Hand-over after the visit to an inspection and training operator. They run their own fleet, repair it themselves, and want 400 machines a year for their branches.

They need a folding four-rotor drone frame with its power set: motors, speed controllers, power distribution and battery lead. They add propellers, battery, flight controller, receiver and camera.

- Transport: folded, with propellers, battery and camera off, it goes into a case of 330 x 290 mm inside and 300 mm high.
- Mass: at most 1.4 kg without battery and propellers.
- Load: 1.25 kg. That is a 0.75 kg six-cell pack (22.2 V, 150 x 50 x 50 mm, XT60 plug) and a 0.5 kg camera below it, which needs 130 mm of height above the ground.
- Propellers: they own sets up to 15 inch, with a 4 mm bore, two M3 holes 12 mm apart and hubs 3 to 5 mm thick.
- Thrust and power: 15 N from each rotor, about 1,150 W in all.
- Flight controller: four M3 screws on a 45 mm square. It needs 5 V and servo plugs; the camera needs 12 V.
- Knocks: a 2.5 kg machine coming down on one foot at 3 g, and 3 g sideways on the battery and camera.
- Handling: one person sets it up or packs it within ten minutes, on grass or gravel, in dry weather. An arm must stay where it is put and not drop on fingers.
- Repair: an arm, a motor or a landing leg must be changeable on site with hand tools.

Our side is the usual light-engineering shop: printing, machining, welding, sheet and tube work. Outside firms do castings, extrusions, mouldings, springs, circuit boards and coatings.

## Design

**How far apart the rotors go, and how the arms get into the case**

The propellers set the size. A 15 inch propeller is 381 mm across. With the motors on a 580 mm diagonal, neighbours stand 290 x 1.414 = 410 mm apart, which leaves 29 mm between tips.

I put each arm's pivot 72 mm from the centre, so the motor is 218 mm beyond it. With the motor's leads the arm reaches 240 mm. If the arms folded sideways in their own plane, each would run 240 - 51 = 189 mm past the centre, and the bundle would be nearly 380 mm long. That misses the case. Plug-in arms would fit, but they mean power connectors to join at every set-up and loose pieces on the grass. So the arms fold down like an umbrella's ribs, and the landing gear must be tall enough for them. With the pivots 244 mm up, the hanging motor leads would clear the floor by only about 4 mm, and could touch grass or gravel. I set the pivots at 264 mm, which gives about 24 mm. The same height gives the camera its room.

The legs then don't need to fold. Two splayed legs, each with a skid across its foot, cover 258 x 292.5 mm over the rubber feet. A folding joint in each leg would gain nothing.

**Metal or carbon**

Carbon-epoxy sheet weighs a little over half as much as aluminium, but neither our shop nor our usual suppliers work it, and 1.4 kg is within reach in metal. Plates, leg tubes and skids are 7075-T6. The square arm tube is 6061-T6, the grade it is stocked in.

**A hub that carries four levers**

One rotor at full thrust puts 15 x (290 - 49) = 3,600 N mm on its hinge's tabs. A single 2 mm plate, 28.6 mm wide at the ear, would take that at about 190 MPa in bending. Two plates 22 mm apart between their mid-planes turn it into a pair of 164 N forces. They also leave room for the power board between them.

At 800 plates a year, laser cutting needs no tool and makes the slots and windows in one pass. The same outline serves above and below.

Two 2 mm cheeks per arm stand between the plates with tabs in slots. They are bonded below only, so the top plate stays removable. An M3 screw between each pair pulls the plates onto the cheeks. Its sleeve is 0.15 mm shorter than the cheeks, so the cheeks are gripped before the sleeve takes load.

**The hinge: free by hand, solid in flight**

The arm is 16 mm square tube with a 1 mm wall. Flat sides suit the cheeks; a round tube would touch them on two lines. Thrust lifts the arm against a spacer 20 mm out from the pivot, with 15 x 218 / 20 = 164 N. At the clamp hole beside it the tube sees 15 x 198 = 2,970 N mm over 252 mm³, or 12 MPa, and the motor rises about 0.3 mm as the tube bends. Strength doesn't set the size; the wiring does. An 8 mm sleeve crosses the tube and leaves 3 mm under it for 2.2 mm leads. A 12 mm tube would leave 1 mm.

That sleeve carries a clamp bolt, which runs in an arc slot 20.5 mm from the pivot. An arm with its propeller weighs about 0.21 kg, with its centre some 0.2 m out. That is 0.4 N m, or about 20 N at the bolt. Six disc springs brake it with an estimated 40 N, so it stays where it is left. At level, two washers with 0.3 mm tapered noses drop into seats. I expect them to hold from 100 N.

For flight the pilot turns the nut another two and a half turns, to 0.7 N m. That flattens the springs and clamps the cheeks on the tube and sleeve. The sleeve is as wide as the tube, so the tube isn't crushed.

**Rotors and current**

Hover needs 2.5 x 9.81 / 4 = 6.1 N per rotor; 15 N gives 2.4 times that. I buy a complete 3508 outrunner at 380 rpm per volt and drive the propeller directly. It makes 0.025 N m per ampere, so 13 A gives the 0.32 N m needed at full thrust. Balance, bearings and air gap are its supplier's. Four motors draw 52 A, or 1,154 W at 22.2 V, inside the XT60's 60 A.

Each 30 A controller sits in a vented box at the arm's end, under its motor. The box is two 1.5 mm plates and two slotted side panels. A keyed plug at the open tip joins motor and controller.

The distribution board is 52 mm square on the 45 mm pattern and carries the 5 V and 12 V regulators. The flight controller uses the same four screw places on top, with longer screws. Supply leads run inside the arms and are soldered to the board. Each is tied down, then makes a free loop, of which the rising arm takes 9 mm.

**Landing on one foot**

The case is 2.5 x 9.81 x 3 = 74 N, acting 119 mm along the skid from the leg.

- The 10 x 1 mm skid sees 74 x 103 / 58 = 131 MPa where it leaves its fitting.
- The 16 x 1 mm leg, taking the full 8.4 N m across its 5.1 mm cross holes, sees under 90 MPa.
- At the top, an M4 screw at 2.5 N m pulls the leg's slanted end onto a milled bracket with roughly 3 kN. Over half the seat's width, 4.75 mm, that resists about 14 N m of tipping, against 8.8 N m. The leg's lean adds 74 x 73 = 5.4 N m about the skid's direction, so the seat has little in hand. A fork with thin ears alone would have to take the 8.8 N m in bending.

Leg and skid meet in a moulded glass-filled nylon T. Its bores come straight from slides, and 800 a year plus spares justify the mould. The feet are moulded rubber and stand 2.45 mm lower than the T, so they land first.

The battery tray hangs 70 mm under the hub on four posts. Sideways, 37 N gives 37 / 4 x 35 = 324 N mm at each post end, about 30 MPa beside the thread. The pack slides in along the skids, in 71 mm between posts.

**Putting it together and taking it apart**

Cheeks are bonded into the lower plate in a jig. Then come standoffs, board, legs and arms. The leads are soldered with the hub open from above. The top plate goes on, its corner screws run down into the tray posts, and tray and straps follow.

A leg comes off with its fork bolt and four screws. A motor needs its plug pulled, the box floor off and four screws out.

**Check against the brief**

- Case: met in length and width, 292.5 x 258 mm in 330 x 290 mm. The height is to be checked with the customer's flight controller on: the frame itself takes 279 mm over the cheeks and about 292 mm over the battery leads' arch, of 300 mm. The top plate is 272 mm up, which leaves 28 mm for the flight controller and its plugs.
- Mass, 1.4 kg: to be weighed. The pieces add up to 1.24 kg and I estimate 0.05 kg of wire, so I rate it at 1.29 kg, before the levers and arm plugs named below. At that figure a full machine passes 2.5 kg slightly, and the landing load rises with it.
- Load of 1.25 kg and 3 g sideways: met by calculation for the posts, at 30 MPa against about 240 MPa yield. The tray's slotted 1.5 mm sheet takes the same end moments and is still to be worked out. Along the skids only the straps' grip holds the pack, and that is to be tested.
- Camera height: met, about 175 mm under the tray's screw heads against 130 mm.
- Propellers: met, with 29 mm between tips, a 4 mm pilot and two M3 screws 12 mm apart, which still engage 3 mm through a 5 mm hub. Flight controller and battery plug: met, with the 45 mm pattern, four servo plugs and an XT60. 5 V and 12 V: supplied at up to 1.5 A and 1 A; the customer must tell us what his devices draw.
- 15 N per rotor: to be tested with the customer's propellers. 1,150 W: met as a short peak only; the motors' lasting torque is 0.15 N m, about half, against 0.32 x 6.1 / 15 = 0.13 N m in hover. How long the peak must last is to be asked.
- One-foot landing: to be tested. Tubes and skids have margin, at 131 MPa or less against about 500 MPa yield, but the leg's seat has little, and I estimate up to 90 MPa at the T's screw holes, and the nylon's strength is 110 MPa. Before release the seat, under both moments together, and the T must be worked out at the weighed mass.
- Arm stays put: missed. The lock nuts are turned at every set-up and will wear, and a worn nut can back off and let an arm drop on fingers. A cam lever on each clamp bolt must flatten the springs while the nut stays at its brake setting; the lever's stroke and grip are to be worked out. The brake itself is to be tested, since friction on the cheeks varies. The model that follows still lacks this lever and the arm plugs named below, and isn't to be released without both.
- Ten minutes: to be tested on grass and gravel. The flight clamp costs a spanner, a hex key and four nuts each time, and the propellers eight screws. The model gives these thread lock, which doesn't suit screws turned at every set-up; they need another lock.
- Repair on site: met for legs and motors, missed for arms. A new arm means opening the hub and soldering two leads. Each arm's supply leads must get a two-pole plug in the hub instead, good for 13 A; its room there is to be worked out. A bent cheek means a new lower plate. The bond keeps play out of the hinge, but this stays open: the customer must say whether a lower plate with its cheeks will do as a spare, or the cheeks must be made removable.

design.py (build123d, millimetres) builds the pieces and their assembly, and ends with product, the parts list, where each made piece names the folder of its shop programs. Its other words: bodies: what moves as one, the first standing still; joins: how the copies of a body hold; joints: a tree, each at 0 in the pose drawn; stops: copies that meet at the end of a range; cables: drawn only; order: each copy with the way it comes from, and how far; show: about six seconds of the product at work; carries: the load of its use; yearly: how many are made in a year; spec: the ratings, loads, sizes and flows of such a product; drives: what moves each axis; tools: tool points with their payload; balances: it walks, flies, swims or balances; tolerances: datums, sizes and fits that matter, by piece. Part 1 of 2:

FILE: design.py
"""Umbrella-folding quadcopter frame with its power set, standing folded on its skids."""
from math import atan2, cos, degrees, hypot, pi, radians, sin, sqrt, tan

from build123d import *


# ---- Stock and fasteners
AIRFRAME = "aluminium 7075-T6"
ALUMINIUM, STAINLESS = "aluminium 6061-T6", "stainless steel 303"
SHEET, THIN = 2, 1.5  # hub and cheeks; motor box and tray
TAB_PLAY, TAB_LEAD_IN = 0.2, 0.4  # of a tab in its slot, along and across
RELIEF = 1  # in the corner beside each tab
M4, M4_CORE, M4_CLEAR, M4_SINK = 4, 3.3, 4.3, 9
M3, M3_CORE, M3_CLEAR, M3_PITCH = 3, 2.5, 3.2, 0.5
M2, M2_CORE, M2_CLEAR = 2, 1.6, 2.2
TAP_DEPTH = 7
LEAD_IN = 0.3

# ---- Hub
WHEELBASE = 580
TOP_Z = 272  # the folded arms' motor leads hang 24 above the ground
HUB_GAP = 20
DECK_Z = TOP_Z - SHEET - HUB_GAP  # upper face of the lower plate
BELLY_Z = DECK_Z - SHEET
HUB_HALF = 50
TAB_HALF, TAB_END = 21.5, 71.5
EAR_END, EAR_HALF = 63.5, 14.3  # along and across a diagonal
NOTCH_END, NOTCH_HALF = 61, 3
RING_BORE, RING_OUTSIDE = 40, 52
WINDOW_EDGE, WINDOW_CORNER, SPOKE_HALF = 40, 37.5, 6
BOARD_PITCH = 45
CORNER_POST = 38
SIDE_POST, SIDE_HOLE = 45, 14
TAB_POSTS = [(17.5, 58), (14, 68)]
SPOKE_HOLE, SPOKE_HOLE_D = 30, 4.5
SPARE_HOLE, SPARE_D = (52.3, 10.4), 3  # along and across a diagonal
TAB_SLOT_X, TAB_SLOT_YS, TAB_SLOT = 6.6, (51, 65.5), (8, 2.2)
TIE_SLOT_AT, TIE_SLOT = (14, 43), (4.6, 2.4, 0.8)
STEP_RELIEF = 1.4  # round hole at the end of each open slot
POST_D = 5
PINCH = 0.15  # a corner sleeve is so much lower than the cheeks beside it, so its screw first draws both plates onto them with about 700 N
DIAGONALS = (45, 135, 225, 315)

# ---- Arm hinge; the cheek is drawn about the pivot
ARM, ARM_WALL, ARM_CORNER = 16, 1, 2
PIVOT_R, PIVOT_Z = 72, TOP_Z - ARM / 2
FOLD, HANG = 90, 88
CHEEK_GAP = ARM + 0.2
CHEEK_HEEL, CHEEK_STEP = 41.5, 60.5  # from the hub's centre
CHEEK_TAB_AT, CHEEK_TAB = 49, 8.5
STOP_X, STOP_Z, LOBE_R = 20, (ARM + POST_D) / 2, 4
CHEEK_R = hypot(STOP_X, STOP_Z) + LOBE_R
CLAMP_R, ARC_RADII, ARC_WIDTH, ARC_OVERRUN = 20.5, (8.5, 14.5), 3, 2
SLEEVE_HOLE, SLEEVE_D = 6, 5.95
CLAMP_HOLE, CLAMP_SLEEVE_D = 8, 7.95
DETENT_SEAT = 5.8  # round end of the clamp's arc, where the arm is level
DETENT_NOSE, DETENT_RAMP, DETENT_DEPTH, DETENT_D, DETENT_FLANGE = 4.6, 30, 0.3, 8, 1.1
DETENT_ROOT = DETENT_NOSE + 2 * DETENT_DEPTH / tan(radians(DETENT_RAMP))
DISCS, DISC_D, DISC_T, DISC_FREE = 6, 8, 0.3, 0.55  # DIN 2093 disc springs in series
DISC_SQUEEZE = 1.1  # of the stack: 100 N while the detents ride on the cheeks, 55 N once they have dropped in
DISC_STACK = DISCS * DISC_FREE - DISC_SQUEEZE
ARM_ROOT = 6
WIRE_NOTCH, WIRE_NOTCH_WIDTH, WIRE_NOTCH_CORNER = 10, 12, 2.5
MOTOR_X = WHEELBASE / 2 - PIVOT_R

# ---- Motor box, about the motor's axis
ARM_END = -33
BOX_ROOT, BOX_SHOULDER, BOX_TIP, BOX_HALF = -56, -46, 18, 16
BOX_BOLT = -49
BOX_SPACER_XS, BOX_SPACER_Y, BOX_SPACER_D = (-40, 14.5), 10.1, 4
PANEL_FROM, PANEL_TO, PANEL_Y = -43, 16, 13.4
PANEL_TAB_XS, PANEL_TAB = (-30, 3), 8
VENT, VENT_PITCH, VENT_COUNT = (11, 1.6, 0.4), (13.5, 3.2), (4, 4)
FLOOR_VENT, FLOOR_VENT_AT, FLOOR_VENT_ANGLE = (16, 2.5), (10, 5.5), 30  # about the speed controller's middle
CLIP_RELIEF = 10
ESC, ESC_X, TAPE = (34, 22, 8), -13, 1
MR30, MR30_POLES, MR30_GRIP, MR30_NOSE, MR30_SHROUD, MR30_WALL = (13.4, 5.2), 3.5, 7, 4, 2, 0.7  # MR30 three-pole plug and socket
MR30_TIGHT = 0.02
MR30_X, MR30_Z = ESC_X + ESC[0] / 2 + MR30_SHROUD, TAPE + ESC[2] - (ARM + MR30[1]) / 2  # the socket's mouth

# ---- 3508 outrunner, bought complete and balanced; heights from the motor plate
MOTOR_HOLES = [(s * p / 2 * cos(radians(a)), s * p / 2 * sin(radians(a))) for p, a in ((25, 45), (19, 135)) for s in (1, -1)]  # 19 x 25 M3 motor face
BASE_D, BASE_FLANGE, BASE_STEP_D, BASE_TOP = 31, 5, 14, 16
BASE_VENT_R, BASE_VENT_D, LEAD_EXIT = 11, 6.5, (5.4, 3)
STATOR_BORE, STATOR_D, STATOR_Z, STATOR_H, TEETH = 12, 35, 8, 8, 12
STATOR_HUB, TOOTH, SHOE, SHOE_ARC = 17, 2.4, 1.2, 24
COIL_FROM, COIL_TO, COIL_WIDTH, COIL_END = 9.5, 15.8, 4.8, 2
AIR_GAP, POLES, MAGNET_ARC = 0.3, 14, 21
BELL_D, YOKE_BORE, YOKE_Z, BELL_RIM = 42, 39.6, 7, 18
BELL_FOOT, BELL_CROWN, BELL_TOP, BELL_HUB, BELL_BOSS_D = 16.5, 23.5, 25, 18, 17
SPOKES, SPOKE, SPOKE_DEPTH, BELL_WINDOW_IN, BELL_WINDOW_CORNER = 6, 3, 2, 10, 1.2
SHAFT_D, SHAFT_END, PILOT_H, SHAFT_CLIP = 4, -1.4, 4.5, (7, 0.6)
PROP_PITCH = 12  # three-hole propeller face: a 4 mm pilot and two M3; the screws engage 8 without a propeller, and 5 to 3 through hubs of 3 to 5
CAP_H, CAP_BOSS_D, CAP_TOP, CAP_RECESS_D, CAP_RECESS = 2, 6, 6, 4.1, 4.8

# ---- Legs, lengths along the leg from the skid's axis
SKID_D, SKID_SPAN, SKID_Y, TUBE_WALL = 10, 258, 137, 1
FOOT_D, FOOT_LENGTH, FOOT_END, FOOT_BORE = 18.5, 20, 3, 9.5
FOOT_FLANGE_D, FOOT_NECK_D, FOOT_FLANGE, FOOT_RIB = 16.4, 14, 3.5, 6
SKID_Z, SKID_LENGTH = FOOT_D / 2, SKID_SPAN - 2 * FOOT_END
LEG_D, SPLAY, LEG_FROM, LEG_TO = 16, 17.4, 8, 222
TEE_LENGTH, TEE_SLEEVE, TEE_SOCKET, TEE_TOP, TEE_BLOCK = 32, 13.6, 19.6, 24, 14.6
TEE_PLAY, TEE_DRAFT, TEE_SCREW, TEE_BOSS_D, TEE_BOSS, TEE_DISH = 0.2, 0.6, 17, 8, 10, 1.5
TEE_WAIST, TEE_TAPER, TEE_BLEND = 6.5, 6, 1.5  # the socket keeps its full wall to below its floor, and is blended into the sleeve
TEE_LAND_BORE, TEE_LAND_ARC, TEE_LAND_LEAD_IN = LEG_D + 0.05, 60, 1  # two straight lands in the socket, under the screws, seat on the leg tube
TEE_CHIN = 4.5  # the block ends so far under the skid's axis, above the sleeve, so that the feet meet the floor first
SKID_SCREW, SKID_SCREW_CLEAR, SKID_SCREW_PILOT = 2.2, 2.4, 1.7  # centres the skid, from the inner side
PLUG_D, PLUG_LENGTH, PLUG_SCREW, PLUG_THREAD, COLLAR = 13.8, 20, 212, 8.5, 2
INSERT_LENGTH, INSERT_HOLE = 15.4, POST_D + 0.1
TONGUE, TONGUE_TO, TONGUE_BOLT = (10.5, 11), 248.5, 232  # its length before the end is cut to the splay
SEAT_Y, SEAT_THREAD, SEAT_DRILL = 64, 9, 11  # the M4 screw that draws the tongue's end onto the flange
RIB_GROOVES, RIB_GROOVE = (226, 228.5), (1, 0.6)
BRACKET_HALF, BRACKET_FROM, BRACKET_FLANGE, BRACKET_CORNER = 21, 54, 4, 3
FORK_GAP, FORK_EAR, FORK_FROM, FORK_DROP, FORK_CHAMFER = 10.6, 2.5, 59, 21, 2

# ---- Battery tray
TRAY, TRAY_POST = 86, 70
POST_THREAD, POST_DRILL = 8, 10
TOMMY_HOLE = 2  # for a pin that holds the post while its screws are tightened
TRAY_Z = BELLY_Z - TRAY_POST - THIN
TRAY_SLOT_X, TRAY_SLOT = 20.5, (24, 4)
TRAY_WINDOW_AT, TRAY_WINDOW = (16, 16), (24, 20)
STRAP_XS, STRAP_WIDTH, STRAP, STRAP_HALF = (-24, 6), 20, 1.2, 51

# ---- Power board and harness
BOARD, BOARD_T, BOARD_CORNER, BOARD_LIFT = 52, 1.6, 3, 4
BOARD_Z = DECK_Z + BOARD_LIFT
BOARD_TOP = BOARD_Z + BOARD_T
BOARD_POST = HUB_GAP - BOARD_LIFT - BOARD_T
FENCE, FENCE_H, FENCE_LIP, FENCE_WALL = (36, 34), 3, 1.8, 0.3
ESC_PLUS, ESC_MINUS, ESC_WIRE_HOLE = (4.5, 22), (13, 22), 1.6
BATTERY_PADS, BATTERY_WIRE_HOLE = [(-22.2, 12), (-22.2, 3)], 2.8
OUTPUT_PADS, PIN_HOLE = [(-14, 9 - 2.54 * k) for k in range(4)], 1
BULK_AT, BULK_PITCH, BULK_D, BULK_LENGTH, BULK_LEAD, BULK_REACH = (-23.5, -10), 5, 12.5, 20, 0.6, 3.5
BULK_PADS = [(BULK_AT[0], BULK_AT[1] + s * BULK_PITCH / 2) for s in (1, -1)]
XT60, XT60_POLES, XT60_CUP, XT60_CUP_D = (15.5, 8.1, 16), 7.2, 3, 4.6  # XT60 male plug
SHRINK_D, SHRINK_LENGTH = 5.4, 7
BATTERY_WIRE, POWER_WIRE, PHASE_WIRE, SIGNAL_WIRE, TWIST = 4, 2.2, 1.5, 1.2, 20
TIE_Y, TIE, TIE_HEAD = 49.5, (2.5, 1), (4.5, 4.5, 3.5)  # cable tie in a tab's inner slots
PIN_PITCH, HOUSING_LENGTH = 2.54, 14

UP = (Align.CENTER, Align.CENTER, Align.MIN)
DOWN = (Align.CENTER, Align.CENTER, Align.MAX)
QUADRANTS = [(1, 1), (-1, 1), (-1, -1), (1, -1)]


def four(x, y):
    return [(sx * x, sy * y) for sx, sy in QUADRANTS]


def on_diagonal(along, across):
    return (along - across) / sqrt(2), (along + across) / sqrt(2)


def outline(corners):
    """A polygon from corners (x, y) or (x, y, fillet radius)."""
    with BuildSketch(mode=Mode.PRIVATE) as sketch:
        with BuildLine():
            Polyline(*[c[:2] for c in corners], close=True)
        make_face()
        for x, y, radius in (c for c in corners if len(c) == 3):
            fillet(sketch.vertices().sort_by_distance((x, y, 0))[0], radius)
    return sketch.sketch


def section(corners):
    """The half section (radius, height) of a round piece."""
    return Plane.XZ * outline(corners)


def ring_section(bore, d, low, high, inner=0.0, outer=0.0):
    """The half section of a ring, with chamfers at its inner and outer edges."""
    a, b = bore / 2, d / 2
    corners = [(a, low + inner), (a + inner, low), (b - outer, low), (b, low + outer), (b, high - outer), (b - outer, high), (a + inner, high), (a, high - inner)]
    return section(list(dict.fromkeys(corners)))


def leg_point(length):
    """y and z of the near leg's axis."""
    return -SKID_Y + length * sin(radians(SPLAY)), SKID_Z + length * cos(radians(SPLAY))


CORNER_POSTS = four(CORNER_POST, CORNER_POST)
HUB_POSTS = [(SIDE_POST, 0), (-SIDE_POST, 0)] + [p for at in TAB_POSTS for p in four(*at)]
BOARD_POSTS = four(BOARD_PITCH / 2, BOARD_PITCH / 2)
BOX_SPACERS = [(x, s * BOX_SPACER_Y) for x in BOX_SPACER_XS for s in (1, -1)]
BRACKET_HOLES = [(s * x, -y) for x, y in TAB_POSTS for s in (1, -1)]
FORK_HOLE = (leg_point(TONGUE_BOLT)[0], leg_point(TONGUE_BOLT)[1] - BELLY_Z)
SEAT_AT = (0, SKID_Y - SEAT_Y, BELLY_Z - BRACKET_FLANGE - SKID_Z)  # from the skid's axis, with the leg at its splay
FORK_HALF = FORK_GAP / 2 + FORK_EAR
CHEEK_Y = (CHEEK_GAP + SHEET) / 2


# ---------------------------------------------------------------- laser-cut sheet
def tab(width, height):
    """Both tabs of a cheek or panel, with a lead-in at each corner."""
    with BuildSketch(mode=Mode.PRIVATE) as sketch:
        Rectangle(width, height)
        chamfer(sketch.vertices(), TAB_LEAD_IN)
    return sketch.sketch


def make_hub_plate():
    """Upper and lower plate of the hub."""
    ear_root = HUB_HALF - EAR_HALF * sqrt(2)
    ear = [(EAR_END, -EAR_HALF, 4), (EAR_END, -NOTCH_HALF - 1.5, 1.5), (NOTCH_END, -NOTCH_HALF, 1.5)]
    ear += [(along, -across, radius) for along, across, radius in ear[::-1]]
    quarter = [(HUB_HALF, ear_root, 4), *[(*on_diagonal(along, across), radius) for along, across, radius in ear],
               (ear_root, HUB_HALF, 4), (TAB_HALF, HUB_HALF, 5), (TAB_HALF, TAB_END, 4)]
    edge = [(sx * x, sy * y, radius) for sx, sy in QUADRANTS for x, y, radius in quarter[::sx * sy]]
    wide, far = on_diagonal(WINDOW_CORNER, SPOKE_HALF), WINDOW_CORNER * sqrt(2) - WINDOW_EDGE
    with BuildSketch() as window:
        add(outline([(0, SPOKE_HALF * sqrt(2)), (*wide, 3.5), (far, WINDOW_EDGE, 5), (-far, WINDOW_EDGE, 5), (-wide[0], wide[1], 3.5)]))
        Circle(RING_OUTSIDE / 2, mode=Mode.SUBTRACT)
        fillet(window.vertices().group_by(Axis.Y)[0], 1)
    with BuildPart() as plate:
        with BuildSketch():
            add(outline(edge))
            Circle(RING_BORE / 2, mode=Mode.SUBTRACT)
            with PolarLocations(0, 4):
                add(window.sketch, mode=Mode.SUBTRACT)
            with PolarLocations(0, 4, DIAGONALS[0]):
                with Locations((CHEEK_TAB_AT, CHEEK_Y), (CHEEK_TAB_AT, -CHEEK_Y)):
                    Rectangle(CHEEK_TAB + TAB_PLAY, SHEET + TAB_PLAY, mode=Mode.SUBTRACT)
                with Locations((CHEEK_STEP - TAB_PLAY, CHEEK_Y), (CHEEK_STEP - TAB_PLAY, -CHEEK_Y)):
                    Rectangle(EAR_END, SHEET + TAB_PLAY, align=(Align.MIN, Align.CENTER), mode=Mode.SUBTRACT)
                    Circle(STEP_RELIEF / 2, mode=Mode.SUBTRACT)
                with Locations(SPARE_HOLE, (SPARE_HOLE[0], -SPARE_HOLE[1])):
                    Circle(SPARE_D / 2, mode=Mode.SUBTRACT)
            with Locations([p for y in TAB_SLOT_YS for p in four(TAB_SLOT_X, y)]):
                SlotOverall(*TAB_SLOT, rotation=90, mode=Mode.SUBTRACT)
            with Locations(four(*TIE_SLOT_AT)):
                RectangleRounded(*TIE_SLOT, mode=Mode.SUBTRACT)
        extrude(amount=SHEET)
        with Locations(CORNER_POSTS + HUB_POSTS + BOARD_POSTS):
            Hole(M3_CLEAR / 2)
        with Locations(four(SIDE_POST, SIDE_HOLE)):
            Hole(SPARE_D / 2)
        with Locations(four(SPOKE_HOLE, SPOKE_HOLE)):
            Hole(SPOKE_HOLE_D / 2)
    return plate.part


def make_hinge_cheek():
    """Side of an arm hinge: tabs into both hub plates, the pivot, the clamp's arc with the detent's seat, and the stop's lobe."""
    top, heel, step, tab_x = TOP_Z - PIVOT_Z, CHEEK_HEEL - PIVOT_R, CHEEK_STEP - PIVOT_R, CHEEK_TAB_AT - PIVOT_R
    middle = top - SHEET - HUB_GAP / 2
    lobe = degrees(atan2(STOP_Z, STOP_X))
    with BuildPart() as cheek:
        with BuildSketch() as sketch:
            with BuildLine():
                rim = CenterArc((0, 0), CHEEK_R, -90, 90 + lobe)
                tip = CenterArc((STOP_X, STOP_Z), LOBE_R, lobe, 135 - lobe)
                foot = (tip @ 1).X - ((tip @ 1).Y - top)
                Polyline(tip @ 1, (foot, top), (step, top), (step, -CHEEK_R), rim @ 0)
            make_face()
            fillet(sketch.vertices().sort_by_distance((foot, top, 0))[0], 8)
            fillet(sketch.vertices().sort_by_distance((step, -CHEEK_R, 0))[0], 1.5)
            chamfer(sketch.vertices().sort_by_distance((step, top, 0))[0], TAB_LEAD_IN)
            with Locations(((heel + step) / 2, middle)):
                Rectangle(step - heel, HUB_GAP)
            with Locations((tab_x, middle)):
                add(tab(CHEEK_TAB, HUB_GAP + 2 * SHEET))
            reliefs = (tab_x - (CHEEK_TAB + RELIEF) / 2, tab_x + (CHEEK_TAB + RELIEF) / 2, step - RELIEF / 2)
            with Locations([(x, middle + s * HUB_GAP / 2) for x in reliefs for s in (1, -1)]):
                Circle(RELIEF / 2, mode=Mode.SUBTRACT)
            for radius, width in [(r, ARC_WIDTH) for r in ARC_RADII] + [(CLAMP_R, M3_CLEAR)]:
                with BuildLine(mode=Mode.PRIVATE):
                    way = CenterArc((0, 0), radius, -FOLD, FOLD + ARC_OVERRUN)
                SlotArc(way, width, mode=Mode.SUBTRACT)
            with Locations((CLAMP_R, 0)):
                Circle(DETENT_SEAT / 2, mode=Mode.SUBTRACT)
        extrude(amount=SHEET)
        with Locations((0, 0), (STOP_X, STOP_Z)):
            Hole(M3_CLEAR / 2)
    return cheek.part


def box_plate():
    """What the motor plate and the box floor have in common."""
    half = [(BOX_ROOT, -ARM / 2, 2), (BOX_SHOULDER, -BOX_HALF, 2), (BOX_TIP, -BOX_HALF, 2)]
    with BuildSketch(mode=Mode.PRIVATE) as sketch:
        add(outline(half + [(x, -y, radius) for x, y, radius in half[::-1]]))
        with Locations([(x, s * PANEL_Y) for x in PANEL_TAB_XS for s in (1, -1)]):
            Rectangle(PANEL_TAB + TAB_PLAY, THIN + TAB_PLAY, mode=Mode.SUBTRACT)
        with Locations(BOX_SPACERS):
            Circle(M2_CLEAR / 2, mode=Mode.SUBTRACT)
        with Locations((BOX_BOLT, 0)):
            Circle(M3_CLEAR / 2, mode=Mode.SUBTRACT)
    return sketch.sketch


def make_motor_plate():
    with BuildPart() as plate:
        extrude(box_plate(), THIN, dir=(0, 0, 1))
        Hole(CLIP_RELIEF / 2)
        with Locations(MOTOR_HOLES):
            Hole(M3_CLEAR / 2)
    return plate.part


def make_box_floor():
    with BuildPart() as plate:
        with BuildSketch():
            add(box_plate())
            for sx, sy in QUADRANTS:
                with Locations((ESC_X + sx * FLOOR_VENT_AT[0], sy * FLOOR_VENT_AT[1])):
                    SlotOverall(*FLOOR_VENT, rotation=sx * sy * FLOOR_VENT_ANGLE, mode=Mode.SUBTRACT)
        extrude(amount=THIN, dir=(0, 0, 1))
    return plate.part


def make_vent_panel():
    """Side of the motor box; air for the speed controller."""
    with BuildPart() as panel:
        with BuildSketch():
            Rectangle(PANEL_TO - PANEL_FROM, ARM)
            tabs = [x - (PANEL_FROM + PANEL_TO) / 2 for x in PANEL_TAB_XS]
            with Locations([(x, 0) for x in tabs]):
                add(tab(PANEL_TAB, ARM + 2 * THIN))
                with GridLocations(PANEL_TAB + RELIEF, ARM, 2, 2):
                    Circle(RELIEF / 2, mode=Mode.SUBTRACT)
            with GridLocations(*VENT_PITCH, *VENT_COUNT):
                RectangleRounded(*VENT, mode=Mode.SUBTRACT)
        extrude(amount=THIN)
    return panel.part


def make_battery_tray():
    with BuildPart() as tray:
        with BuildSketch():
            RectangleRounded(TRAY, TRAY, 2)
            with Locations(four(TRAY_SLOT_X, CORNER_POST)):
                RectangleRounded(*TRAY_SLOT, 1, mode=Mode.SUBTRACT)
            with Locations(four(*TRAY_WINDOW_AT)):
                RectangleRounded(*TRAY_WINDOW, 4, mode=Mode.SUBTRACT)
        extrude(amount=THIN)
        with Locations(CORNER_POSTS):
            Hole(M3_CLEAR / 2)
    return tray.part


# ---------------------------------------------------------------- tubes
def make_arm_tube():
    """Along x from the pivot; the motor stands on its +z side."""
    with BuildPart() as tube:
        with BuildSketch(Plane.YZ.offset(-ARM_ROOT)):
            RectangleRounded(ARM, ARM, ARM_CORNER)
            RectangleRounded(ARM - 2 * ARM_WALL, ARM - 2 * ARM_WALL, ARM_CORNER - ARM_WALL, mode=Mode.SUBTRACT)
        extrude(amount=ARM_ROOT + MOTOR_X + ARM_END)
        with BuildSketch(Plane.XY.offset(-ARM / 2)):
            with Locations((-ARM_ROOT, 0)):
                RectangleRounded(2 * (ARM_ROOT + WIRE_NOTCH), WIRE_NOTCH_WIDTH, WIRE_NOTCH_CORNER)
        extrude(amount=2 * ARM_WALL, mode=Mode.SUBTRACT)
        with Locations(Plane.XZ):
            Hole(SLEEVE_HOLE / 2)
            with Locations((CLAMP_R, 0)):
                Hole(CLAMP_HOLE / 2)
        with Locations((MOTOR_X + BOX_BOLT, 0)):
            Hole(SLEEVE_HOLE / 2)
    return tube.part


def make_leg_tube():
    with BuildPart() as tube:
        revolve(ring_section(LEG_D - 2 * TUBE_WALL, LEG_D, LEG_FROM, LEG_TO), Axis.Z)
        with BuildSketch(Plane.YZ):
            with Locations((0, TEE_SCREW)):
                Circle(INSERT_HOLE / 2)
        extrude(amount=LEG_D, both=True, mode=Mode.SUBTRACT)
        with BuildSketch(Plane.YZ):
            with Locations((0, PLUG_SCREW)):
                Circle(M3_CLEAR / 2)
        extrude(amount=LEG_D, mode=Mode.SUBTRACT)
    return tube.part


def make_skid():
    with BuildPart() as tube:
        revolve(ring_section(SKID_D - 2 * TUBE_WALL, SKID_D, -SKID_LENGTH / 2, SKID_LENGTH / 2), Axis.Z)
        with BuildSketch(Plane.XZ):
            Circle(SKID_SCREW_PILOT / 2)
        extrude(amount=-SKID_D, mode=Mode.SUBTRACT)
    return tube.part


# ---------------------------------------------------------------- turned spacers
def standoff(d, length, thread, core):
    """A round spacer, tapped from both ends."""
    with BuildPart() as post:
        revolve(ring_section(core, d, 0, length, outer=0.2), Axis.Z)
        with Locations((0, 0, 0), (0, 0, length - TAP_DEPTH)):
            Cylinder(thread / 2, TAP_DEPTH, align=UP, mode=Mode.SUBTRACT)
    return post.part


def make_hub_standoff():
    return standoff(POST_D, HUB_GAP, M3, M3_CORE)


def make_board_standoff():
    return standoff(POST_D, BOARD_POST, M3, M3_CORE)


def make_stop_spacer():
    return standoff(POST_D, CHEEK_GAP, M3, M3_CORE)


def make_box_spacer():
    return standoff(BOX_SPACER_D, ARM, M2, M2_CORE)


def make_leg_insert():
    """A cross dowel in the leg tube's lower end: its holes place it, and it takes the T fitting's two screws."""
    return standoff(POST_D, INSERT_LENGTH, M3, M3_CORE)


def drilled(d, depth):
    """The half section of a blind hole from z = 0 upward, with the drill's point."""
    return section([(0, 0), (d / 2, 0), (d / 2, depth), (0, depth + d / 2 / tan(radians(59)))])


def make_tray_post():
    """Tapped at both ends; the steel corner screw comes down into it through both hub plates."""
    with BuildPart() as post:
        Cylinder(POST_D / 2, TRAY_POST, align=UP)
        chamfer(post.edges().filter_by(GeomType.CIRCLE), 0.2)
        for end in (Location(), Pos(0, 0, TRAY_POST) * Rot(180, 0, 0)):
            revolve(end * drilled(M3_CORE, POST_DRILL), Axis.Z, mode=Mode.SUBTRACT)
            with Locations(end):
                Cylinder(M3 / 2, POST_THREAD, align=UP, mode=Mode.SUBTRACT)
        with Locations(Plane.YZ):
            with Locations((0, TRAY_POST / 2)):
                Hole(TOMMY_HOLE / 2)
    return post.part


def bolt_sleeve(d, length):
    with BuildPart() as sleeve:
        revolve(ring_section(M3_CLEAR, d, -length / 2, length / 2, outer=LEAD_IN), Axis.Z)
    return sleeve.part


def make_hinge_sleeve():
    """The arm turns on it. It stands 0.1 proud of each side of the arm, so that the pivot bolt squeezes the cheeks and not the tube."""
    return bolt_sleeve(SLEEVE_D, CHEEK_GAP)


def make_box_sleeve():
    """Flush with the arm, so that the box plates are clamped on the tube's whole flat and can't crush it."""
    return bolt_sleeve(SLEEVE_D, ARM)


def make_clamp_sleeve():
    """Flush with the arm and wider than the detent's seat, so that the clamped cheeks bear on its ends and can't crush the tube."""
    return bolt_sleeve(CLAMP_SLEEVE_D, ARM)


def make_corner_sleeve():
    """Limits how far the corner screw dishes the plates, and keeps the leads off its thread."""
    return bolt_sleeve(POST_D, HUB_GAP - PINCH)


def make_detent_washer():
    """Its tapered nose rides on the cheek and drops into the seat when the arm is level; then its flange clamps."""
    bore, nose, r, top = M3_CLEAR / 2, DETENT_NOSE / 2, DETENT_D / 2, DETENT_DEPTH + DETENT_FLANGE
    with BuildPart() as washer:
        revolve(section([(bore, 0), (nose, 0), (DETENT_ROOT / 2, DETENT_DEPTH), (r, DETENT_DEPTH), (r, top), (bore, top)]), Axis.Z)
    return washer.part


# ---------------------------------------------------------------- motor
def make_motor_base():
    bore, r, tube, c = SHAFT_D / 2 + 0.02, BASE_D / 2, STATOR_BORE / 2, LEAD_IN
    with BuildPart() as base:
        revolve(section([(bore, 0), (r - c, 0), (r, c), (r, BASE_FLANGE - 1), (r - 1, BASE_FLANGE), (BASE_STEP_D / 2, BASE_FLANGE),
                         (BASE_STEP_D / 2, STATOR_Z), (tube, STATOR_Z), (tube, BASE_TOP), (bore, BASE_TOP)]), Axis.Z)
        with Locations(MOTOR_HOLES):
            Hole(M3 / 2)
        with PolarLocations(BASE_VENT_R, 4):
            Hole(BASE_VENT_D / 2)
        with Locations((r, 0, BASE_FLANGE)):
            Box(2 * (r - BASE_VENT_R), *LEAD_EXIT, align=DOWN, mode=Mode.SUBTRACT)
    return base.part


def bell_window():
    """One opening between two spokes, about +x."""
    apex, slope = SPOKE / 2 / sin(pi / SPOKES), tan(pi / SPOKES)
    with BuildSketch(mode=Mode.PRIVATE) as sketch:
        Circle(YOKE_BORE / 2 - 0.1)
        Circle(BELL_WINDOW_IN, mode=Mode.SUBTRACT)
        add(outline([(apex, 0), (apex + BELL_D, -BELL_D * slope), (apex + BELL_D, BELL_D * slope)]), mode=Mode.INTERSECT)
        fillet(sketch.vertices(), BELL_WINDOW_CORNER)
    return sketch.sketch


def make_motor_bell():
    """Steel ring and a crown of sloping spokes; the propeller sits on its hub."""
    bore, r, yoke, hub, boss, c = SHAFT_D / 2, BELL_D / 2, YOKE_BORE / 2, BELL_HUB / 2, BELL_BOSS_D / 2, LEAD_IN
    with BuildPart() as bell:
        revolve(section([(bore, BELL_FOOT), (boss, BELL_FOOT), (boss, BELL_CROWN - SPOKE_DEPTH), (yoke, BELL_RIM - SPOKE_DEPTH + 0.5), (yoke, YOKE_Z), (r - c, YOKE_Z),
                         (r, YOKE_Z + c), (r, BELL_RIM), (hub, BELL_CROWN), (hub, BELL_TOP), (bore, BELL_TOP)]), Axis.Z)
        with BuildSketch():
            with PolarLocations(0, SPOKES):
                add(bell_window())
        extrude(amount=BELL_TOP, mode=Mode.SUBTRACT)
        with PolarLocations(PROP_PITCH / 2, 2):
            Hole(M3 / 2)
    return bell.part


def make_motor_shaft():
    """With its clip under the base and its spacer under the bell; its tip centres the propeller."""
    with BuildPart() as shaft:
        with Locations((0, 0, SHAFT_END)):
            Cylinder(SHAFT_D / 2, BELL_TOP + PILOT_H - SHAFT_END, align=UP)
        chamfer(shaft.edges().filter_by(GeomType.CIRCLE), LEAD_IN)
        Cylinder(SHAFT_CLIP[0] / 2, SHAFT_CLIP[1], align=DOWN)
        with Locations((0, 0, BASE_TOP)):
            Cylinder(SHAFT_CLIP[0] / 2, BELL_FOOT - BASE_TOP, align=UP)
    return shaft.part


def make_propeller_cap():
    r, boss, c = BELL_HUB / 2, CAP_BOSS_D / 2, 0.5
    with BuildPart() as cap:
        revolve(section([(0, CAP_RECESS), (CAP_RECESS_D / 2, CAP_RECESS), (CAP_RECESS_D / 2, 0), (r, 0), (r, CAP_H - LEAD_IN), (r - LEAD_IN, CAP_H),
                         (boss, CAP_H), (boss, CAP_TOP - c), (boss - c, CAP_TOP), (0, CAP_TOP)]), Axis.Z)
        with PolarLocations(PROP_PITCH / 2, 2):
            Hole(M3_CLEAR / 2)
    return cap.part


def sector(inner, outer, angle):
    with BuildSketch(mode=Mode.PRIVATE) as sketch:
        with BuildLine():
            a, b = CenterArc((0, 0), inner, -angle / 2, angle), CenterArc((0, 0), outer, -angle / 2, angle)
            Line(a @ 0, b @ 0)
            Line(a @ 1, b @ 1)
        make_face()
    return sketch.sketch


def make_stator_core():
    r = STATOR_D / 2
    with BuildPart() as core:
        with BuildSketch(Plane.XY.offset(STATOR_Z)):
            Circle(STATOR_HUB / 2)
            with PolarLocations(0, TEETH):
                Rectangle(r - SHOE / 2, TOOTH, align=(Align.MIN, Align.CENTER))
                add(sector(r - SHOE, r, SHOE_ARC))
            Circle(STATOR_BORE / 2, mode=Mode.SUBTRACT)
        extrude(amount=STATOR_H)
    return core.part


def make_stator_winding():
    with BuildPart(mode=Mode.PRIVATE) as coil:
        with BuildSketch(Plane.YZ.offset(COIL_FROM)):
            with Locations((0, STATOR_Z + STATOR_H / 2)):
                RectangleRounded(COIL_WIDTH, STATOR_H + 2 * COIL_END, 2)
                Rectangle(TOOTH, STATOR_H, mode=Mode.SUBTRACT)
        extrude(amount=COIL_TO - COIL_FROM)
    with BuildPart() as winding:
        revolve(ring_section(2 * COIL_FROM - 1, 2 * COIL_FROM + 1.5, STATOR_Z - 1.2, STATOR_Z - 0.4), Axis.Z)  # links between the coils
        with PolarLocations(0, TEETH):
            add(coil.part)
    return winding.part


def make_magnet_set():
    inner, outer = STATOR_D / 2 + AIR_GAP, YOKE_BORE / 2
    with BuildPart() as magnets:
        with BuildSketch(Plane.XY.offset(STATOR_Z)):
            with PolarLocations(0, POLES):
                add(sector(inner, outer, MAGNET_ARC))
        extrude(amount=STATOR_H)
        revolve(ring_section(2 * inner + 1, 2 * outer - 0.4, STATOR_Z - 0.6, STATOR_Z), Axis.Z)  # spacing ring
    return magnets.part


# ---------------------------------------------------------------- legs
def make_leg_bracket():
    """A fork on a flange, hung under the near tab; z = 0 is the lower plate's underside."""
    with BuildPart() as bracket:
        with BuildSketch():
            with Locations((0, -(BRACKET_FROM + TAB_END) / 2)):
                RectangleRounded(2 * BRACKET_HALF, TAB_END - BRACKET_FROM, BRACKET_CORNER)
        extrude(amount=-BRACKET_FLANGE)
        with BuildSketch():
            with Locations([(s * (FORK_GAP + FORK_EAR) / 2, -(FORK_FROM + TAB_END) / 2) for s in (1, -1)]):
                Rectangle(FORK_EAR, TAB_END - FORK_FROM)
        extrude(amount=-FORK_DROP)
        chamfer(bracket.edges().group_by(Axis.Z)[0].filter_by(Axis.X), FORK_CHAMFER)
        with Locations(BRACKET_HOLES):
            Hole(M3_CLEAR / 2)
        with Locations((0, -SEAT_Y)):
            CounterSinkHole(M4_CLEAR / 2, M4_SINK / 2, counter_sink_angle=90)
        with BuildSketch(Plane.YZ):
            with Locations(FORK_HOLE):
                Circle(M3_CLEAR / 2)
        extrude(amount=FORK_HALF, both=True, mode=Mode.SUBTRACT)
    return bracket.part


def make_leg_plug():
    """A spigot in the leg tube, a collar, and a ribbed tongue in the bracket's fork; the tongue's slanted end seats on the flange and sets the splay."""
    seat = Plane(Rot(SPLAY, 0, 0) * Pos(*SEAT_AT) * Rot(180, 0, 0))
    low, high, r, c = LEG_TO - PLUG_LENGTH, LEG_TO + COLLAR, PLUG_D / 2, 0.5
    with BuildPart() as plug:
        revolve(section([(0, low), (r - c, low), (r, low + c), (r, LEG_TO), (LEG_D / 2, LEG_TO), (LEG_D / 2, high), (0, high)]), Axis.Z)
        with BuildSketch(Plane.XY.offset(high)):
            Rectangle(*TONGUE)
        extrude(amount=TONGUE_TO - high)
        split(bisect_by=seat)
        chamfer(plug.faces().sort_by(Axis.Z)[-1].edges().sort_by(Axis.X)[::3], c)
        revolve(seat * drilled(M4_CORE, SEAT_DRILL), Axis(seat.origin, seat.z_dir), mode=Mode.SUBTRACT)
        with Locations(seat):
            Cylinder(M4 / 2, SEAT_THREAD, align=UP, mode=Mode.SUBTRACT)
        with Locations([(0, -TONGUE[1] / 2, z) for z in RIB_GROOVES]):
            Box(LEG_D, 2 * RIB_GROOVE[1], RIB_GROOVE[0], align=UP, mode=Mode.SUBTRACT)
        with Locations(Plane.YZ):
            with Locations((0, TONGUE_BOLT)):
                Hole(M3_CLEAR / 2)
            with Locations((0, PLUG_SCREW)):
                Hole(M3_CORE / 2)
            with Locations((0, PLUG_SCREW, r)):
                Hole(M3 / 2, PLUG_THREAD)
    return plug.part


def tee_bores(beyond=0.0):
    """The drafted rooms of the two skid halves and of the leg, running on past their mouths; the leg's room leaves its two lands standing."""
    slope, skid, leg = tan(radians(TEE_DRAFT)), (SKID_D + TEE_PLAY) / 2, (LEG_D + TEE_PLAY) / 2
    side, up = TEE_LENGTH / 2 + beyond, TEE_TOP + beyond - LEG_FROM
    r, c = TEE_LAND_BORE / 2, TEE_LAND_LEAD_IN
    land = section([(r, LEG_FROM), (r, TEE_TOP - c), (r + c, TEE_TOP + c), (r + c, LEG_FROM)])
    with BuildPart(mode=Mode.PRIVATE) as socket:
        add(Solid.make_cone(leg, leg + slope * up, up, Plane.XY.offset(LEG_FROM)) + Solid.make_cone(leg - 3, leg - 1.5, TEE_DISH, Plane.XY.offset(LEG_FROM - TEE_DISH)))
        for angle in (0, 180):
            revolve(Rot(0, 0, angle - TEE_LAND_ARC / 2) * land, Axis.Z, TEE_LAND_ARC, mode=Mode.SUBTRACT)
    return [*(Solid.make_cone(skid, skid + slope * side, side, Plane((0, 0, 0), z_dir=(s, 0, 0))) for s in (1, -1)), socket.part]


def tee_body():
    """The T fitting's outside: the skid runs along x, the leg along z."""
    r, low = TEE_SOCKET / 2, TEE_WAIST - TEE_TAPER
    with BuildPart(mode=Mode.PRIVATE) as half:
        with BuildSketch(Plane.XZ):
            with Locations((0, -TEE_CHIN)):
                RectangleRounded(TEE_BLOCK, TEE_BLOCK / 2 + TEE_CHIN, 2, align=(Align.CENTER, Align.MIN))
        extrude(amount=TEE_BLOCK / 2, taper=2)
        fillet(half.edges().group_by(Axis.Y)[0], 1)
    with BuildPart() as tee:
        Cylinder(TEE_SLEEVE / 2, TEE_LENGTH, rotation=(0, 90, 0))
        revolve(section([(0, low), (TEE_SLEEVE / 2 - 1, low), (r, TEE_WAIST, 2), (r, TEE_TOP, 0.8), (0, TEE_TOP)]), Axis.Z)
        fillet(tee.edges(Select.NEW), TEE_BLEND)
        add([half.part, mirror(half.part, Plane.XZ, mode=Mode.PRIVATE)])
        with Locations((0, 0, TEE_SCREW)):
            Cylinder(TEE_BOSS_D / 2, 2 * TEE_BOSS, rotation=(0, 90, 0))
    return tee.part


def make_t_fitting():
    with BuildPart() as tee:
        add(tee_body())
        add(tee_bores(1), mode=Mode.SUBTRACT)
        with Locations(Plane.YZ):
            with Locations((0, TEE_SCREW)):
                Hole(M3_CLEAR / 2)
        with BuildSketch(Plane.XZ):
            Circle(SKID_SCREW_CLEAR / 2)
        extrude(amount=-TEE_BLOCK, mode=Mode.SUBTRACT)
    return tee.part


def foot_body():
    """Two flanges and a middle rib; z = 0 is the open end."""
    flange, neck, rib, middle = FOOT_FLANGE_D / 2, FOOT_NECK_D / 2, FOOT_D / 2, FOOT_LENGTH / 2
    half = [(flange, 0, 1.2), (flange, FOOT_FLANGE - 0.5, 1), (neck, FOOT_FLANGE + 0.5, 1), (neck, middle - FOOT_RIB / 2 - 0.5, 0.8), (rib, middle - FOOT_RIB / 2, 1)]
    with BuildPart() as foot:
        revolve(section([(0, 0), *half, *[(r, FOOT_LENGTH - z, f) for r, z, f in half[::-1]], (0, FOOT_LENGTH)]), Axis.Z)
    return foot.part


def make_foot():
    with BuildPart() as foot:
        add(foot_body())
        Cylinder(FOOT_BORE / 2, FOOT_LENGTH - FOOT_END, align=UP, mode=Mode.SUBTRACT)
    return foot.part


# ---------------------------------------------------------------- electrics
def make_power_board():
    with BuildPart() as board:
        with BuildSketch():
            RectangleRounded(BOARD, BOARD, BOARD_CORNER)
        extrude(amount=BOARD_T)
        for places, d in ((BOARD_POSTS, M3_CLEAR), (four(*ESC_PLUS) + four(*ESC_MINUS), ESC_WIRE_HOLE), (BATTERY_PADS, BATTERY_WIRE_HOLE), (OUTPUT_PADS + BULK_PADS, PIN_HOLE)):
            with Locations(places):
                Hole(d / 2)
    return board.part


def make_shield_fence():
    with BuildPart() as fence:
        Box(*FENCE, FENCE_H, align=UP)
        Box(FENCE[0] - 2 * FENCE_WALL, FENCE[1] - 2 * FENCE_WALL, FENCE_H - FENCE_WALL, align=UP, mode=Mode.SUBTRACT)
        Box(FENCE[0] - 2 * FENCE_LIP, FENCE[1] - 2 * FENCE_LIP, FENCE_H, align=UP, mode=Mode.SUBTRACT)
    return fence.part


def make_bulk_capacitor():
    """Lies along -x on the lower plate, its leads bent down into the board."""
    with BuildPart() as can:
        with Locations(Plane.YZ.offset(-BULK_REACH)):
            Cylinder(BULK_D / 2, BULK_LENGTH, align=DOWN)
        fillet(can.edges().filter_by(GeomType.CIRCLE), 0.8)
        with Locations([(0, s * BULK_PITCH / 2) for s in (1, -1)]):
            Box(BULK_LEAD, BULK_LEAD, 3.5, align=DOWN)
            with Locations((BULK_LEAD / 2, 0)):
                Box(BULK_REACH + 1, BULK_LEAD, BULK_LEAD, align=(Align.MAX, Align.CENTER, Align.CENTER))
    return can.part


def keyed(w, h, key, wall=0.0):
    """The section of a polarised plug: two corners of one narrow side are cut off."""
    x, y = w / 2 - wall, h / 2 - wall
    return outline([(x, y, 0.5), (key - x, y), (-x, y - key), (-x, key - y), (key - x, -y), (x, -y, 0.5)])


def make_speed_controller():
    """Its motor socket faces the open tip of the box."""
    mouth = Plane.YZ.offset(ESC[0] / 2 + MR30_SHROUD) * Pos(0, ESC[2] - MR30[1] / 2)
    with BuildPart() as esc:
        Box(*ESC, align=UP)
        fillet(esc.edges().filter_by(Axis.X), 1)
        extrude(mouth * keyed(*MR30, 1.2), MR30_SHROUD, dir=(-1, 0, 0))
        extrude(mouth * keyed(*MR30, 1.2, MR30_WALL), MR30_NOSE, dir=(-1, 0, 0), mode=Mode.SUBTRACT)
    return esc.part


def make_motor_plug():
    """On the motor's leads; x = 0 is the face that meets the socket."""
    with BuildPart() as plug:
        extrude(Plane.YZ * keyed(*MR30, 1.2), MR30_GRIP, dir=(1, 0, 0))
        extrude(Plane.YZ * keyed(*MR30, 1.2, MR30_WALL - MR30_TIGHT), MR30_NOSE, dir=(-1, 0, 0))
    return plug.part


def make_cable_tie():
    """Round four leads and the web between two slots; z = 0 is the lower plate's underside."""
    w, h = 2 * TAB_SLOT_X - TAB_SLOT[1], SHEET + POWER_WIRE
    with BuildPart() as tie:
        with BuildSketch(Plane.XZ):
            with Locations((0, h / 2)):
                RectangleRounded(w + 2 * TIE[1], h + 2 * TIE[1], TIE[1])
                Rectangle(w, h, mode=Mode.SUBTRACT)
        extrude(amount=TIE[0] / 2, both=True)
        Box(*TIE_HEAD, align=DOWN)
    return tie.part


def make_foam_tape():
    with BuildPart() as tape:
        Box(ESC[0] - 2, ESC[1] - 2, TAPE, align=UP)
    return tape.part


def make_battery_plug():
    """z = 0 is its back, with the two solder cups in a skirt; the shroud opens toward +z."""
    w, h, length = XT60
    with BuildPart() as plug:
        extrude(Plane.XY.offset(-XT60_CUP) * keyed(w, h, 2.5), length + XT60_CUP, dir=(0, 0, 1))
        for start, depth in ((-XT60_CUP, XT60_CUP), (length / 2, length / 2)):
            extrude(Plane.XY.offset(start) * keyed(w, h, 2.5, 0.8), depth, dir=(0, 0, 1), mode=Mode.SUBTRACT)
        with GridLocations(XT60_POLES, 0, 2, 1):
            Cylinder(1.75, length - 1, align=UP)
            Cylinder(XT60_CUP_D / 2, XT60_CUP, align=DOWN)
    return plug.part


def housing(poles):
    """A 2.54 mm socket housing; its wires enter at z = 0."""
    with BuildPart() as plug:
        Box(poles * PIN_PITCH, PIN_PITCH, HOUSING_LENGTH, align=UP)
        with Locations((0, 0, HOUSING_LENGTH)):
            with GridLocations(PIN_PITCH, 0, poles, 1):
                Box(1, 1, 6, align=DOWN, mode=Mode.SUBTRACT)
    return plug.part


def make_battery_strap():
    """Drawn up flat round the empty tray; z = 0 is the tray's underside."""
    with BuildPart() as strap:
        with BuildSketch(Plane.YZ):
            with Locations((0, THIN / 2)):
                SlotOverall(2 * STRAP_HALF, THIN + 2 * STRAP)
                SlotOverall(2 * (STRAP_HALF - STRAP), THIN, mode=Mode.SUBTRACT)
        extrude(amount=STRAP_WIDTH / 2, both=True)
    return strap.part


# ---------------------------------------------------------------- standard parts
def screw(d, length, head, key):
    """head: its half section from the bearing face upward."""
    with BuildPart() as part:
        revolve(section([(0, -length), (0.38 * d, -length), (d / 2, 0.12 * d - length), (d / 2, 0), *head, (0, head[-1][1])]), Axis.Z)
        with BuildSketch(Plane.XY.offset(head[-1][1])):
            RegularPolygon(key / 2, 6, major_radius=False)
        extrude(amount=-0.55 * head[-1][1], mode=Mode.SUBTRACT)
    return part.part


def cap_screw(d, length):
    r, key = {M3: (2.75, 2.5), M2: (1.9, 1.5)}[d]
    return screw(d, length, [(r, 0), (r, 0.9 * d), (r - 0.08 * d, d)], key)


def button_screw(length):
    return screw(M3, length, [(2.85, 0), (2.85, 0.25), (2.6, 0.66), (2, 1.25), (1.2, 1.65)], 2)


def make_seat_screw():
    """ISO 10642 M4x12; z = 0 is the top of its head."""
    with BuildPart() as part:
        revolve(section([(0, -12), (1.6, -12), (M4 / 2, -11.6), (M4 / 2, -2.48), (4.48, 0), (0, 0)]), Axis.Z)
        with BuildSketch():
            RegularPolygon(1.25, 6, major_radius=False)
        extrude(amount=-1.5, mode=Mode.SUBTRACT)
    return part.part


def make_skid_screw():
    """Pan-head tapping screw 2.2 x 6.5."""
    r = SKID_SCREW / 2
    with BuildPart() as part:
        revolve(section([(0, -6.5), (0.2, -6.5), (r, -4.74), (r, 0), (2.1, 0), (2.1, 1.06), (1.4, 1.83), (0, 1.83)]), Axis.Z)
        with BuildSketch(Plane.XY.offset(1.83)):
            Rectangle(2, 0.5)
            Rectangle(0.5, 2)
        extrude(amount=-1, mode=Mode.SUBTRACT)
    return part.part


def make_lock_nut():
    with BuildPart() as nut:
        with BuildSketch():
            RegularPolygon(2.75, 6, major_radius=False)
        extrude(amount=2.4)
        with Locations((0, 0, 2.4)):
            Cone(2.6, 2.2, 1.6, align=UP)
        Hole(M3 / 2)
    return nut.part


def plain_ring(bore, d, height, edge=0.0):
    with BuildPart() as part:
        revolve(ring_section(bore, d, 0, height, outer=edge), Axis.Z)
    return part.part


def make_clamp_spring():
    """The disc springs as fitted, rim to rim."""
    bore, r, pitch = M3_CLEAR / 2, DISC_D / 2, DISC_STACK / DISCS
    with BuildPart() as stack:
        for k in range(DISCS):
            inner, outer = (k * pitch, (k + 1) * pitch - DISC_T)[::(-1) ** k]
            revolve(section([(bore, inner), (bore + 0.2, inner), (r - 0.2, outer), (r, outer),
                             (r, outer + DISC_T), (r - 0.2, outer + DISC_T), (bore + 0.2, inner + DISC_T), (bore, inner + DISC_T)]), Axis.Z)
    return stack.part


# ---------------------------------------------------------------- places
HINGES = [Rot(0, 0, angle) * Pos(PIVOT_R, 0, PIVOT_Z) for angle in DIAGONALS]
ARMS = [hinge * Rot(0, HANG, 0) for hinge in HINGES]
BOXES = [arm * Pos(MOTOR_X, 0, 0) for arm in ARMS]
BOX_FACE = ARM / 2 + THIN
MOTORS = [box * Pos(0, 0, BOX_FACE) for box in BOXES]
SIDES = [Rot(0, 0, 0), Rot(0, 0, 180)]
LEGS = [side * Pos(0, -SKID_Y, SKID_Z) * Rot(-SPLAY, 0, 0) for side in SIDES]
FLIP = Rot(180, 0, 0)
CHEEK_FACE = CHEEK_GAP / 2 + SHEET
DETENT_FACE = CHEEK_FACE + DETENT_DEPTH + DETENT_FLANGE
# The plugs hang on their leads beside the left window.
BATTERY_PLUG = Plane((-110, 29, 229), x_dir=(-1, 1, 0), z_dir=(-1, -1, -4)).location
OUTPUT_PLUG = Plane((-89, 3, 234), x_dir=(1, -1, 0), z_dir=(-1, -1, -12)).location
SIGNAL_PLUGS = [Plane(at, x_dir=(1, -1, 0), z_dir=(0, 0, -1)).location for at in ((-60, -10, 225), (-66, -2, 216), (-55, -9, 228), (-68, -8, 226))]


def across(x, y, z=0.0):
    """On a hinge or arm, with z pointing out to the side on which y lies."""
    return Pos(x, y, z) * Rot(-90 if y > 0 else 90, 0, 0)


def sideways(x, z):
    """On a leg, with z pointing out to the side on which x lies."""
    return Pos(x, 0, z) * Rot(0, 90 if x > 0 else -90, 0)


if __name__ == "__main__":
    hub_plate, cheek, sleeve, stop_spacer, arm_tube = make_hub_plate(), make_hinge_cheek(), make_hinge_sleeve(), make_stop_spacer(), make_arm_tube()
    hub_standoff, board_standoff, tray_post, box_spacer = make_hub_standoff(), make_board_standoff(), make_tray_post(), make_box_spacer()
    motor_plate, box_floor, vent_panel, esc, tape = make_motor_plate(), make_box_floor(), make_vent_panel(), make_speed_controller(), make_foam_tape()

    base, core, winding, magnets, bell, shaft = make_motor_base(), make_stator_core(), make_stator_winding(), make_magnet_set(), make_motor_bell(), make_motor_shaft()
    cap, motor_plug, detent, clamp_spring, corner_sleeve = make_propeller_cap(), make_motor_plug(), make_detent_washer(), make_clamp_spring(), make_corner_sleeve()
    bracket, plug, leg_tube, tee, skid, foot = make_leg_bracket(), make_leg_plug(), make_leg_tube(), make_t_fitting(), make_skid(), make_foot()
    strap, servo_plug, board_spacer, cable_tie = make_battery_strap(), housing(3), plain_ring(M3_CLEAR, POST_D, BOARD_LIFT), make_cable_tie()
    insert, box_sleeve, clamp_sleeve, shrink = make_leg_insert(), make_box_sleeve(), make_clamp_sleeve(), plain_ring(XT60_CUP_D, SHRINK_D, SHRINK_LENGTH)
    m2x6, lock_nut, seat_screw, skid_screw = cap_screw(M2, 6), make_lock_nut(), make_seat_screw(), make_skid_screw()
    socket = {length: cap_screw(M3, length) for length in (8, 25, 30, 35)}
    button = {length: button_screw(length) for length in (6, 8, 10, 12, 22)}
    assembly = Compound(children=[
        *[Pos(0, 0, z) * hub_plate for z in (BELLY_Z, TOP_Z - SHEET)],  # Hub plate
        *[Pos(x, y, DECK_Z) * hub_standoff for x, y in HUB_POSTS],  # Hub standoff
        *[Pos(x, y, DECK_Z + (HUB_GAP - PINCH) / 2) * corner_sleeve for x, y in CORNER_POSTS],  # Corner sleeve
        *[Pos(x, y, TOP_Z) * socket[30] for x, y in CORNER_POSTS],  # Corner screw
        *[Pos(x, y, TOP_Z) * socket[8] for x, y in HUB_POSTS[:2] + BOARD_POSTS],  # Top screw
        *[Pos(x, y, TOP_Z) * button[8] for x, y in HUB_POSTS[2:]],  # Tab screw
        *[Pos(x, y, BELLY_Z) * FLIP * button[8] for x, y in HUB_POSTS[:2]],  # Belly screw
        *[side * Pos(0, -TIE_Y, BELLY_Z) * cable_tie for side in SIDES],  # Cable tie
        Pos(0, 0, BOARD_Z) * make_power_board(),  # Power board-1
        Pos(0, 0, BOARD_TOP) * make_shield_fence(),  # Shield fence-1
        Pos(*BULK_AT, DECK_Z + BULK_D / 2) * make_bulk_capacitor(),  # Bulk capacitor-1
        *[Pos(x, y, DECK_Z) * board_spacer for x, y in BOARD_POSTS],  # Board spacer
        *[Pos(x, y, BOARD_TOP) * board_standoff for x, y in BOARD_POSTS],  # Board standoff
        *[Pos(x, y, BELLY_Z) * FLIP * button[12] for x, y in BOARD_POSTS],  # Board screw
        BATTERY_PLUG * make_battery_plug(),  # Battery plug-1
        BATTERY_PLUG * Pos(XT60_POLES / 2, 0, -SHRINK_LENGTH) * shrink,  # Red shrink sleeve-1
        BATTERY_PLUG * Pos(-XT60_POLES / 2, 0, -SHRINK_LENGTH) * shrink,  # Black shrink sleeve-1
        OUTPUT_PLUG * housing(4),  # Output plug-1
        *[place * servo_plug for place in SIGNAL_PLUGS],  # Throttle plug
        *[Pos(x, y, BELLY_Z - TRAY_POST) * tray_post for x, y in CORNER_POSTS],  # Tray post
        Pos(0, 0, TRAY_Z) * make_battery_tray(),  # Battery tray-1
        *[Pos(x, y, TRAY_Z) * FLIP * button[8] for x, y in CORNER_POSTS],  # Tray screw
        *[Pos(x, 0, TRAY_Z) * strap for x in STRAP_XS],  # Battery strap
        *[hinge * Pos(0, y + SHEET / 2, 0) * Rot(90, 0, 0) * cheek for hinge in HINGES for y in (CHEEK_Y, -CHEEK_Y)],  # Hinge cheek
        *[hinge * across(STOP_X, -CHEEK_GAP / 2, STOP_Z) * FLIP * stop_spacer for hinge in HINGES],  # Stop spacer
        *[hinge * across(STOP_X, y, STOP_Z) * button[8] for hinge in HINGES for y in (CHEEK_FACE, -CHEEK_FACE)],  # Stop screw
        *[hinge * across(0, 0) * sleeve for hinge in HINGES],  # Hinge sleeve
        *[hinge * across(0, -CHEEK_FACE) * socket[25] for hinge in HINGES],  # Pivot bolt
        *[hinge * across(0, CHEEK_FACE) * lock_nut for hinge in HINGES],  # Pivot nut
        *[arm * across(CLAMP_R, 0) * clamp_sleeve for arm in ARMS],  # Clamp sleeve
        *[arm * across(CLAMP_R, DETENT_FACE) * socket[35] for arm in ARMS],  # Clamp bolt
        *[arm * across(CLAMP_R, y) * detent for arm in ARMS for y in (CHEEK_FACE, -CHEEK_FACE)],  # Detent washer
        *[arm * across(CLAMP_R, -DETENT_FACE) * clamp_spring for arm in ARMS],  # Clamp spring
        *[arm * across(CLAMP_R, -DETENT_FACE - DISC_STACK) * lock_nut for arm in ARMS],  # Clamp nut
        *[arm * arm_tube for arm in ARMS],  # Arm tube
        *[box * Pos(0, 0, ARM / 2) * motor_plate for box in BOXES],  # Motor plate
        *[box * Pos(0, 0, -BOX_FACE) * box_floor for box in BOXES],  # Box floor
        *[box * across((PANEL_FROM + PANEL_TO) / 2, s * (PANEL_Y - THIN / 2)) * vent_panel for box in BOXES for s in (1, -1)],  # Vent panel
        *[box * Pos(x, y, -ARM / 2) * box_spacer for box in BOXES for x, y in BOX_SPACERS],  # Box spacer
        *[box * turn * Pos(x, y, BOX_FACE) * m2x6 for box in BOXES for turn in (FLIP, Rot(0, 0, 0)) for x, y in BOX_SPACERS],  # Box screw
        *[box * Pos(BOX_BOLT, 0, 0) * box_sleeve for box in BOXES],  # Box sleeve
        *[box * Pos(BOX_BOLT, 0, BOX_FACE) * socket[25] for box in BOXES],  # Box bolt
        *[box * Pos(BOX_BOLT, 0, -BOX_FACE) * FLIP * lock_nut for box in BOXES],  # Box nut
        *[box * Pos(ESC_X, 0, -ARM / 2) * tape for box in BOXES],  # Foam tape
        *[box * Pos(ESC_X, 0, TAPE - ARM / 2) * esc for box in BOXES],  # Speed controller
        *[motor * base for motor in MOTORS],  # Motor base
        *[motor * Pos(x, y, -THIN) * FLIP * button[6] for motor in MOTORS for x, y in MOTOR_HOLES],  # Motor screw
        *[box * Pos(MR30_X, 0, MR30_Z) * motor_plug for box in BOXES],  # Motor plug
        *[motor * core for motor in MOTORS],  # Stator core
        *[motor * winding for motor in MOTORS],  # Stator winding
        *[motor * shaft for motor in MOTORS],  # Motor shaft
        *[motor * bell for motor in MOTORS],  # Motor bell
        *[motor * magnets for motor in MOTORS],  # Rotor magnets
        *[motor * Pos(0, 0, BELL_TOP) * cap for motor in MOTORS[0::2]],  # Red propeller cap
        *[motor * Pos(0, 0, BELL_TOP) * cap for motor in MOTORS[1::2]],  # Black propeller cap
        *[motor * Pos(s * PROP_PITCH / 2, 0, BELL_TOP + CAP_H) * button[10] for motor in MOTORS for s in (1, -1)],  # Cap screw
        *[side * Pos(0, 0, BELLY_Z) * bracket for side in SIDES],  # Leg bracket
        *[side * Pos(x, y, BELLY_Z - BRACKET_FLANGE) * FLIP * button[12] for side in SIDES for x, y in BRACKET_HOLES],  # Bracket screw
        *[leg * plug for leg in LEGS],  # Leg plug
        *[side * Pos(0, -SEAT_Y, BELLY_Z) * seat_screw for side in SIDES],  # Seat screw
        *[leg * sideways(-FORK_HALF, TONGUE_BOLT) * button[22] for leg in LEGS],  # Fork bolt
        *[leg * sideways(FORK_HALF, TONGUE_BOLT) * lock_nut for leg in LEGS],  # Fork nut
        *[leg * leg_tube for leg in LEGS],  # Leg tube
        *[leg * sideways(LEG_D / 2, PLUG_SCREW) * button[8] for leg in LEGS],  # Leg screw
        *[leg * tee for leg in LEGS],  # T fitting
        *[leg * sideways(INSERT_LENGTH / 2, TEE_SCREW) * FLIP * insert for leg in LEGS],  # Leg insert
        *[leg * sideways(s * TEE_BOSS, TEE_SCREW) * button[8] for leg in LEGS for s in (1, -1)],  # T screw
        *[leg * Rot(0, 90, 0) * skid for leg in LEGS],  # Skid
        *[leg * across(0, TEE_BLOCK / 2) * skid_screw for leg in LEGS],  # Skid screw
        *[leg * sideways(s * (SKID_SPAN / 2 - FOOT_LENGTH), 0) * foot for leg in LEGS for s in (1, -1)],  # Foot
    ])


# ---------------------------------------------------------------- product
def at(place, x=0.0, y=0.0, z=0.0):
    return [round(v, 3) for v in (place * Pos(x, y, z)).position]


def way(place, x, y, z):
    return [round(v, 5) for v in (place * Pos(x, y, z)).position - place.position]


def copies(name, count, unit=0):
    """The copies of a piece in one arm or leg, which has count of them."""
    return [f"{name}-{unit * count + k + 1}" for k in range(count)]


def put(names, direction=None, travel=30):
    return {"put": names, "from": direction, "travel": travel} if direction else {"put": names}


def made(folder, material, finish, **more):
    return {"folder": folder, "material": material, "finish": finish, **more}


def bought(name, finish="blackened steel", **more):
    return {"bought": name, "finish": finish, **more}


def tapped(places, start, end):
    return [{"male": False, "d": M3, "pitch": M3_PITCH, "from": [round(x, 3), round(y, 3), start], "to": [round(x, 3), round(y, 3), end]} for x, y in places]


def held_apart(low, high, band):
    """Two opposite faces whose distance is held closer than the general tolerance."""
    return {"general": "ISO 2768-mK", "datums": [low], "features": [{"at": high, "place": band}]}


MATT_BLACK, TUBE_BLACK, BLACK, RED = "#2c2c2e anodised aluminium", "#33332f anodised aluminium", "#202022 anodised aluminium", "#d0203a anodised aluminium"
MOTOR = "brushless outrunner motor 3508, 380 rpm/V, 22.2 V 13 A, sensorless, balanced, with its leads"
pieces = {
    "Hub plate": made("hub_plate", AIRFRAME, MATT_BLACK),
    "Hinge cheek": made("hinge_cheek", AIRFRAME, MATT_BLACK),
    "Motor plate": made("motor_plate", AIRFRAME, MATT_BLACK),
    "Box floor": made("box_floor", AIRFRAME, MATT_BLACK),
    "Vent panel": made("vent_panel", AIRFRAME, MATT_BLACK),
    "Battery tray": made("battery_tray", AIRFRAME, MATT_BLACK),
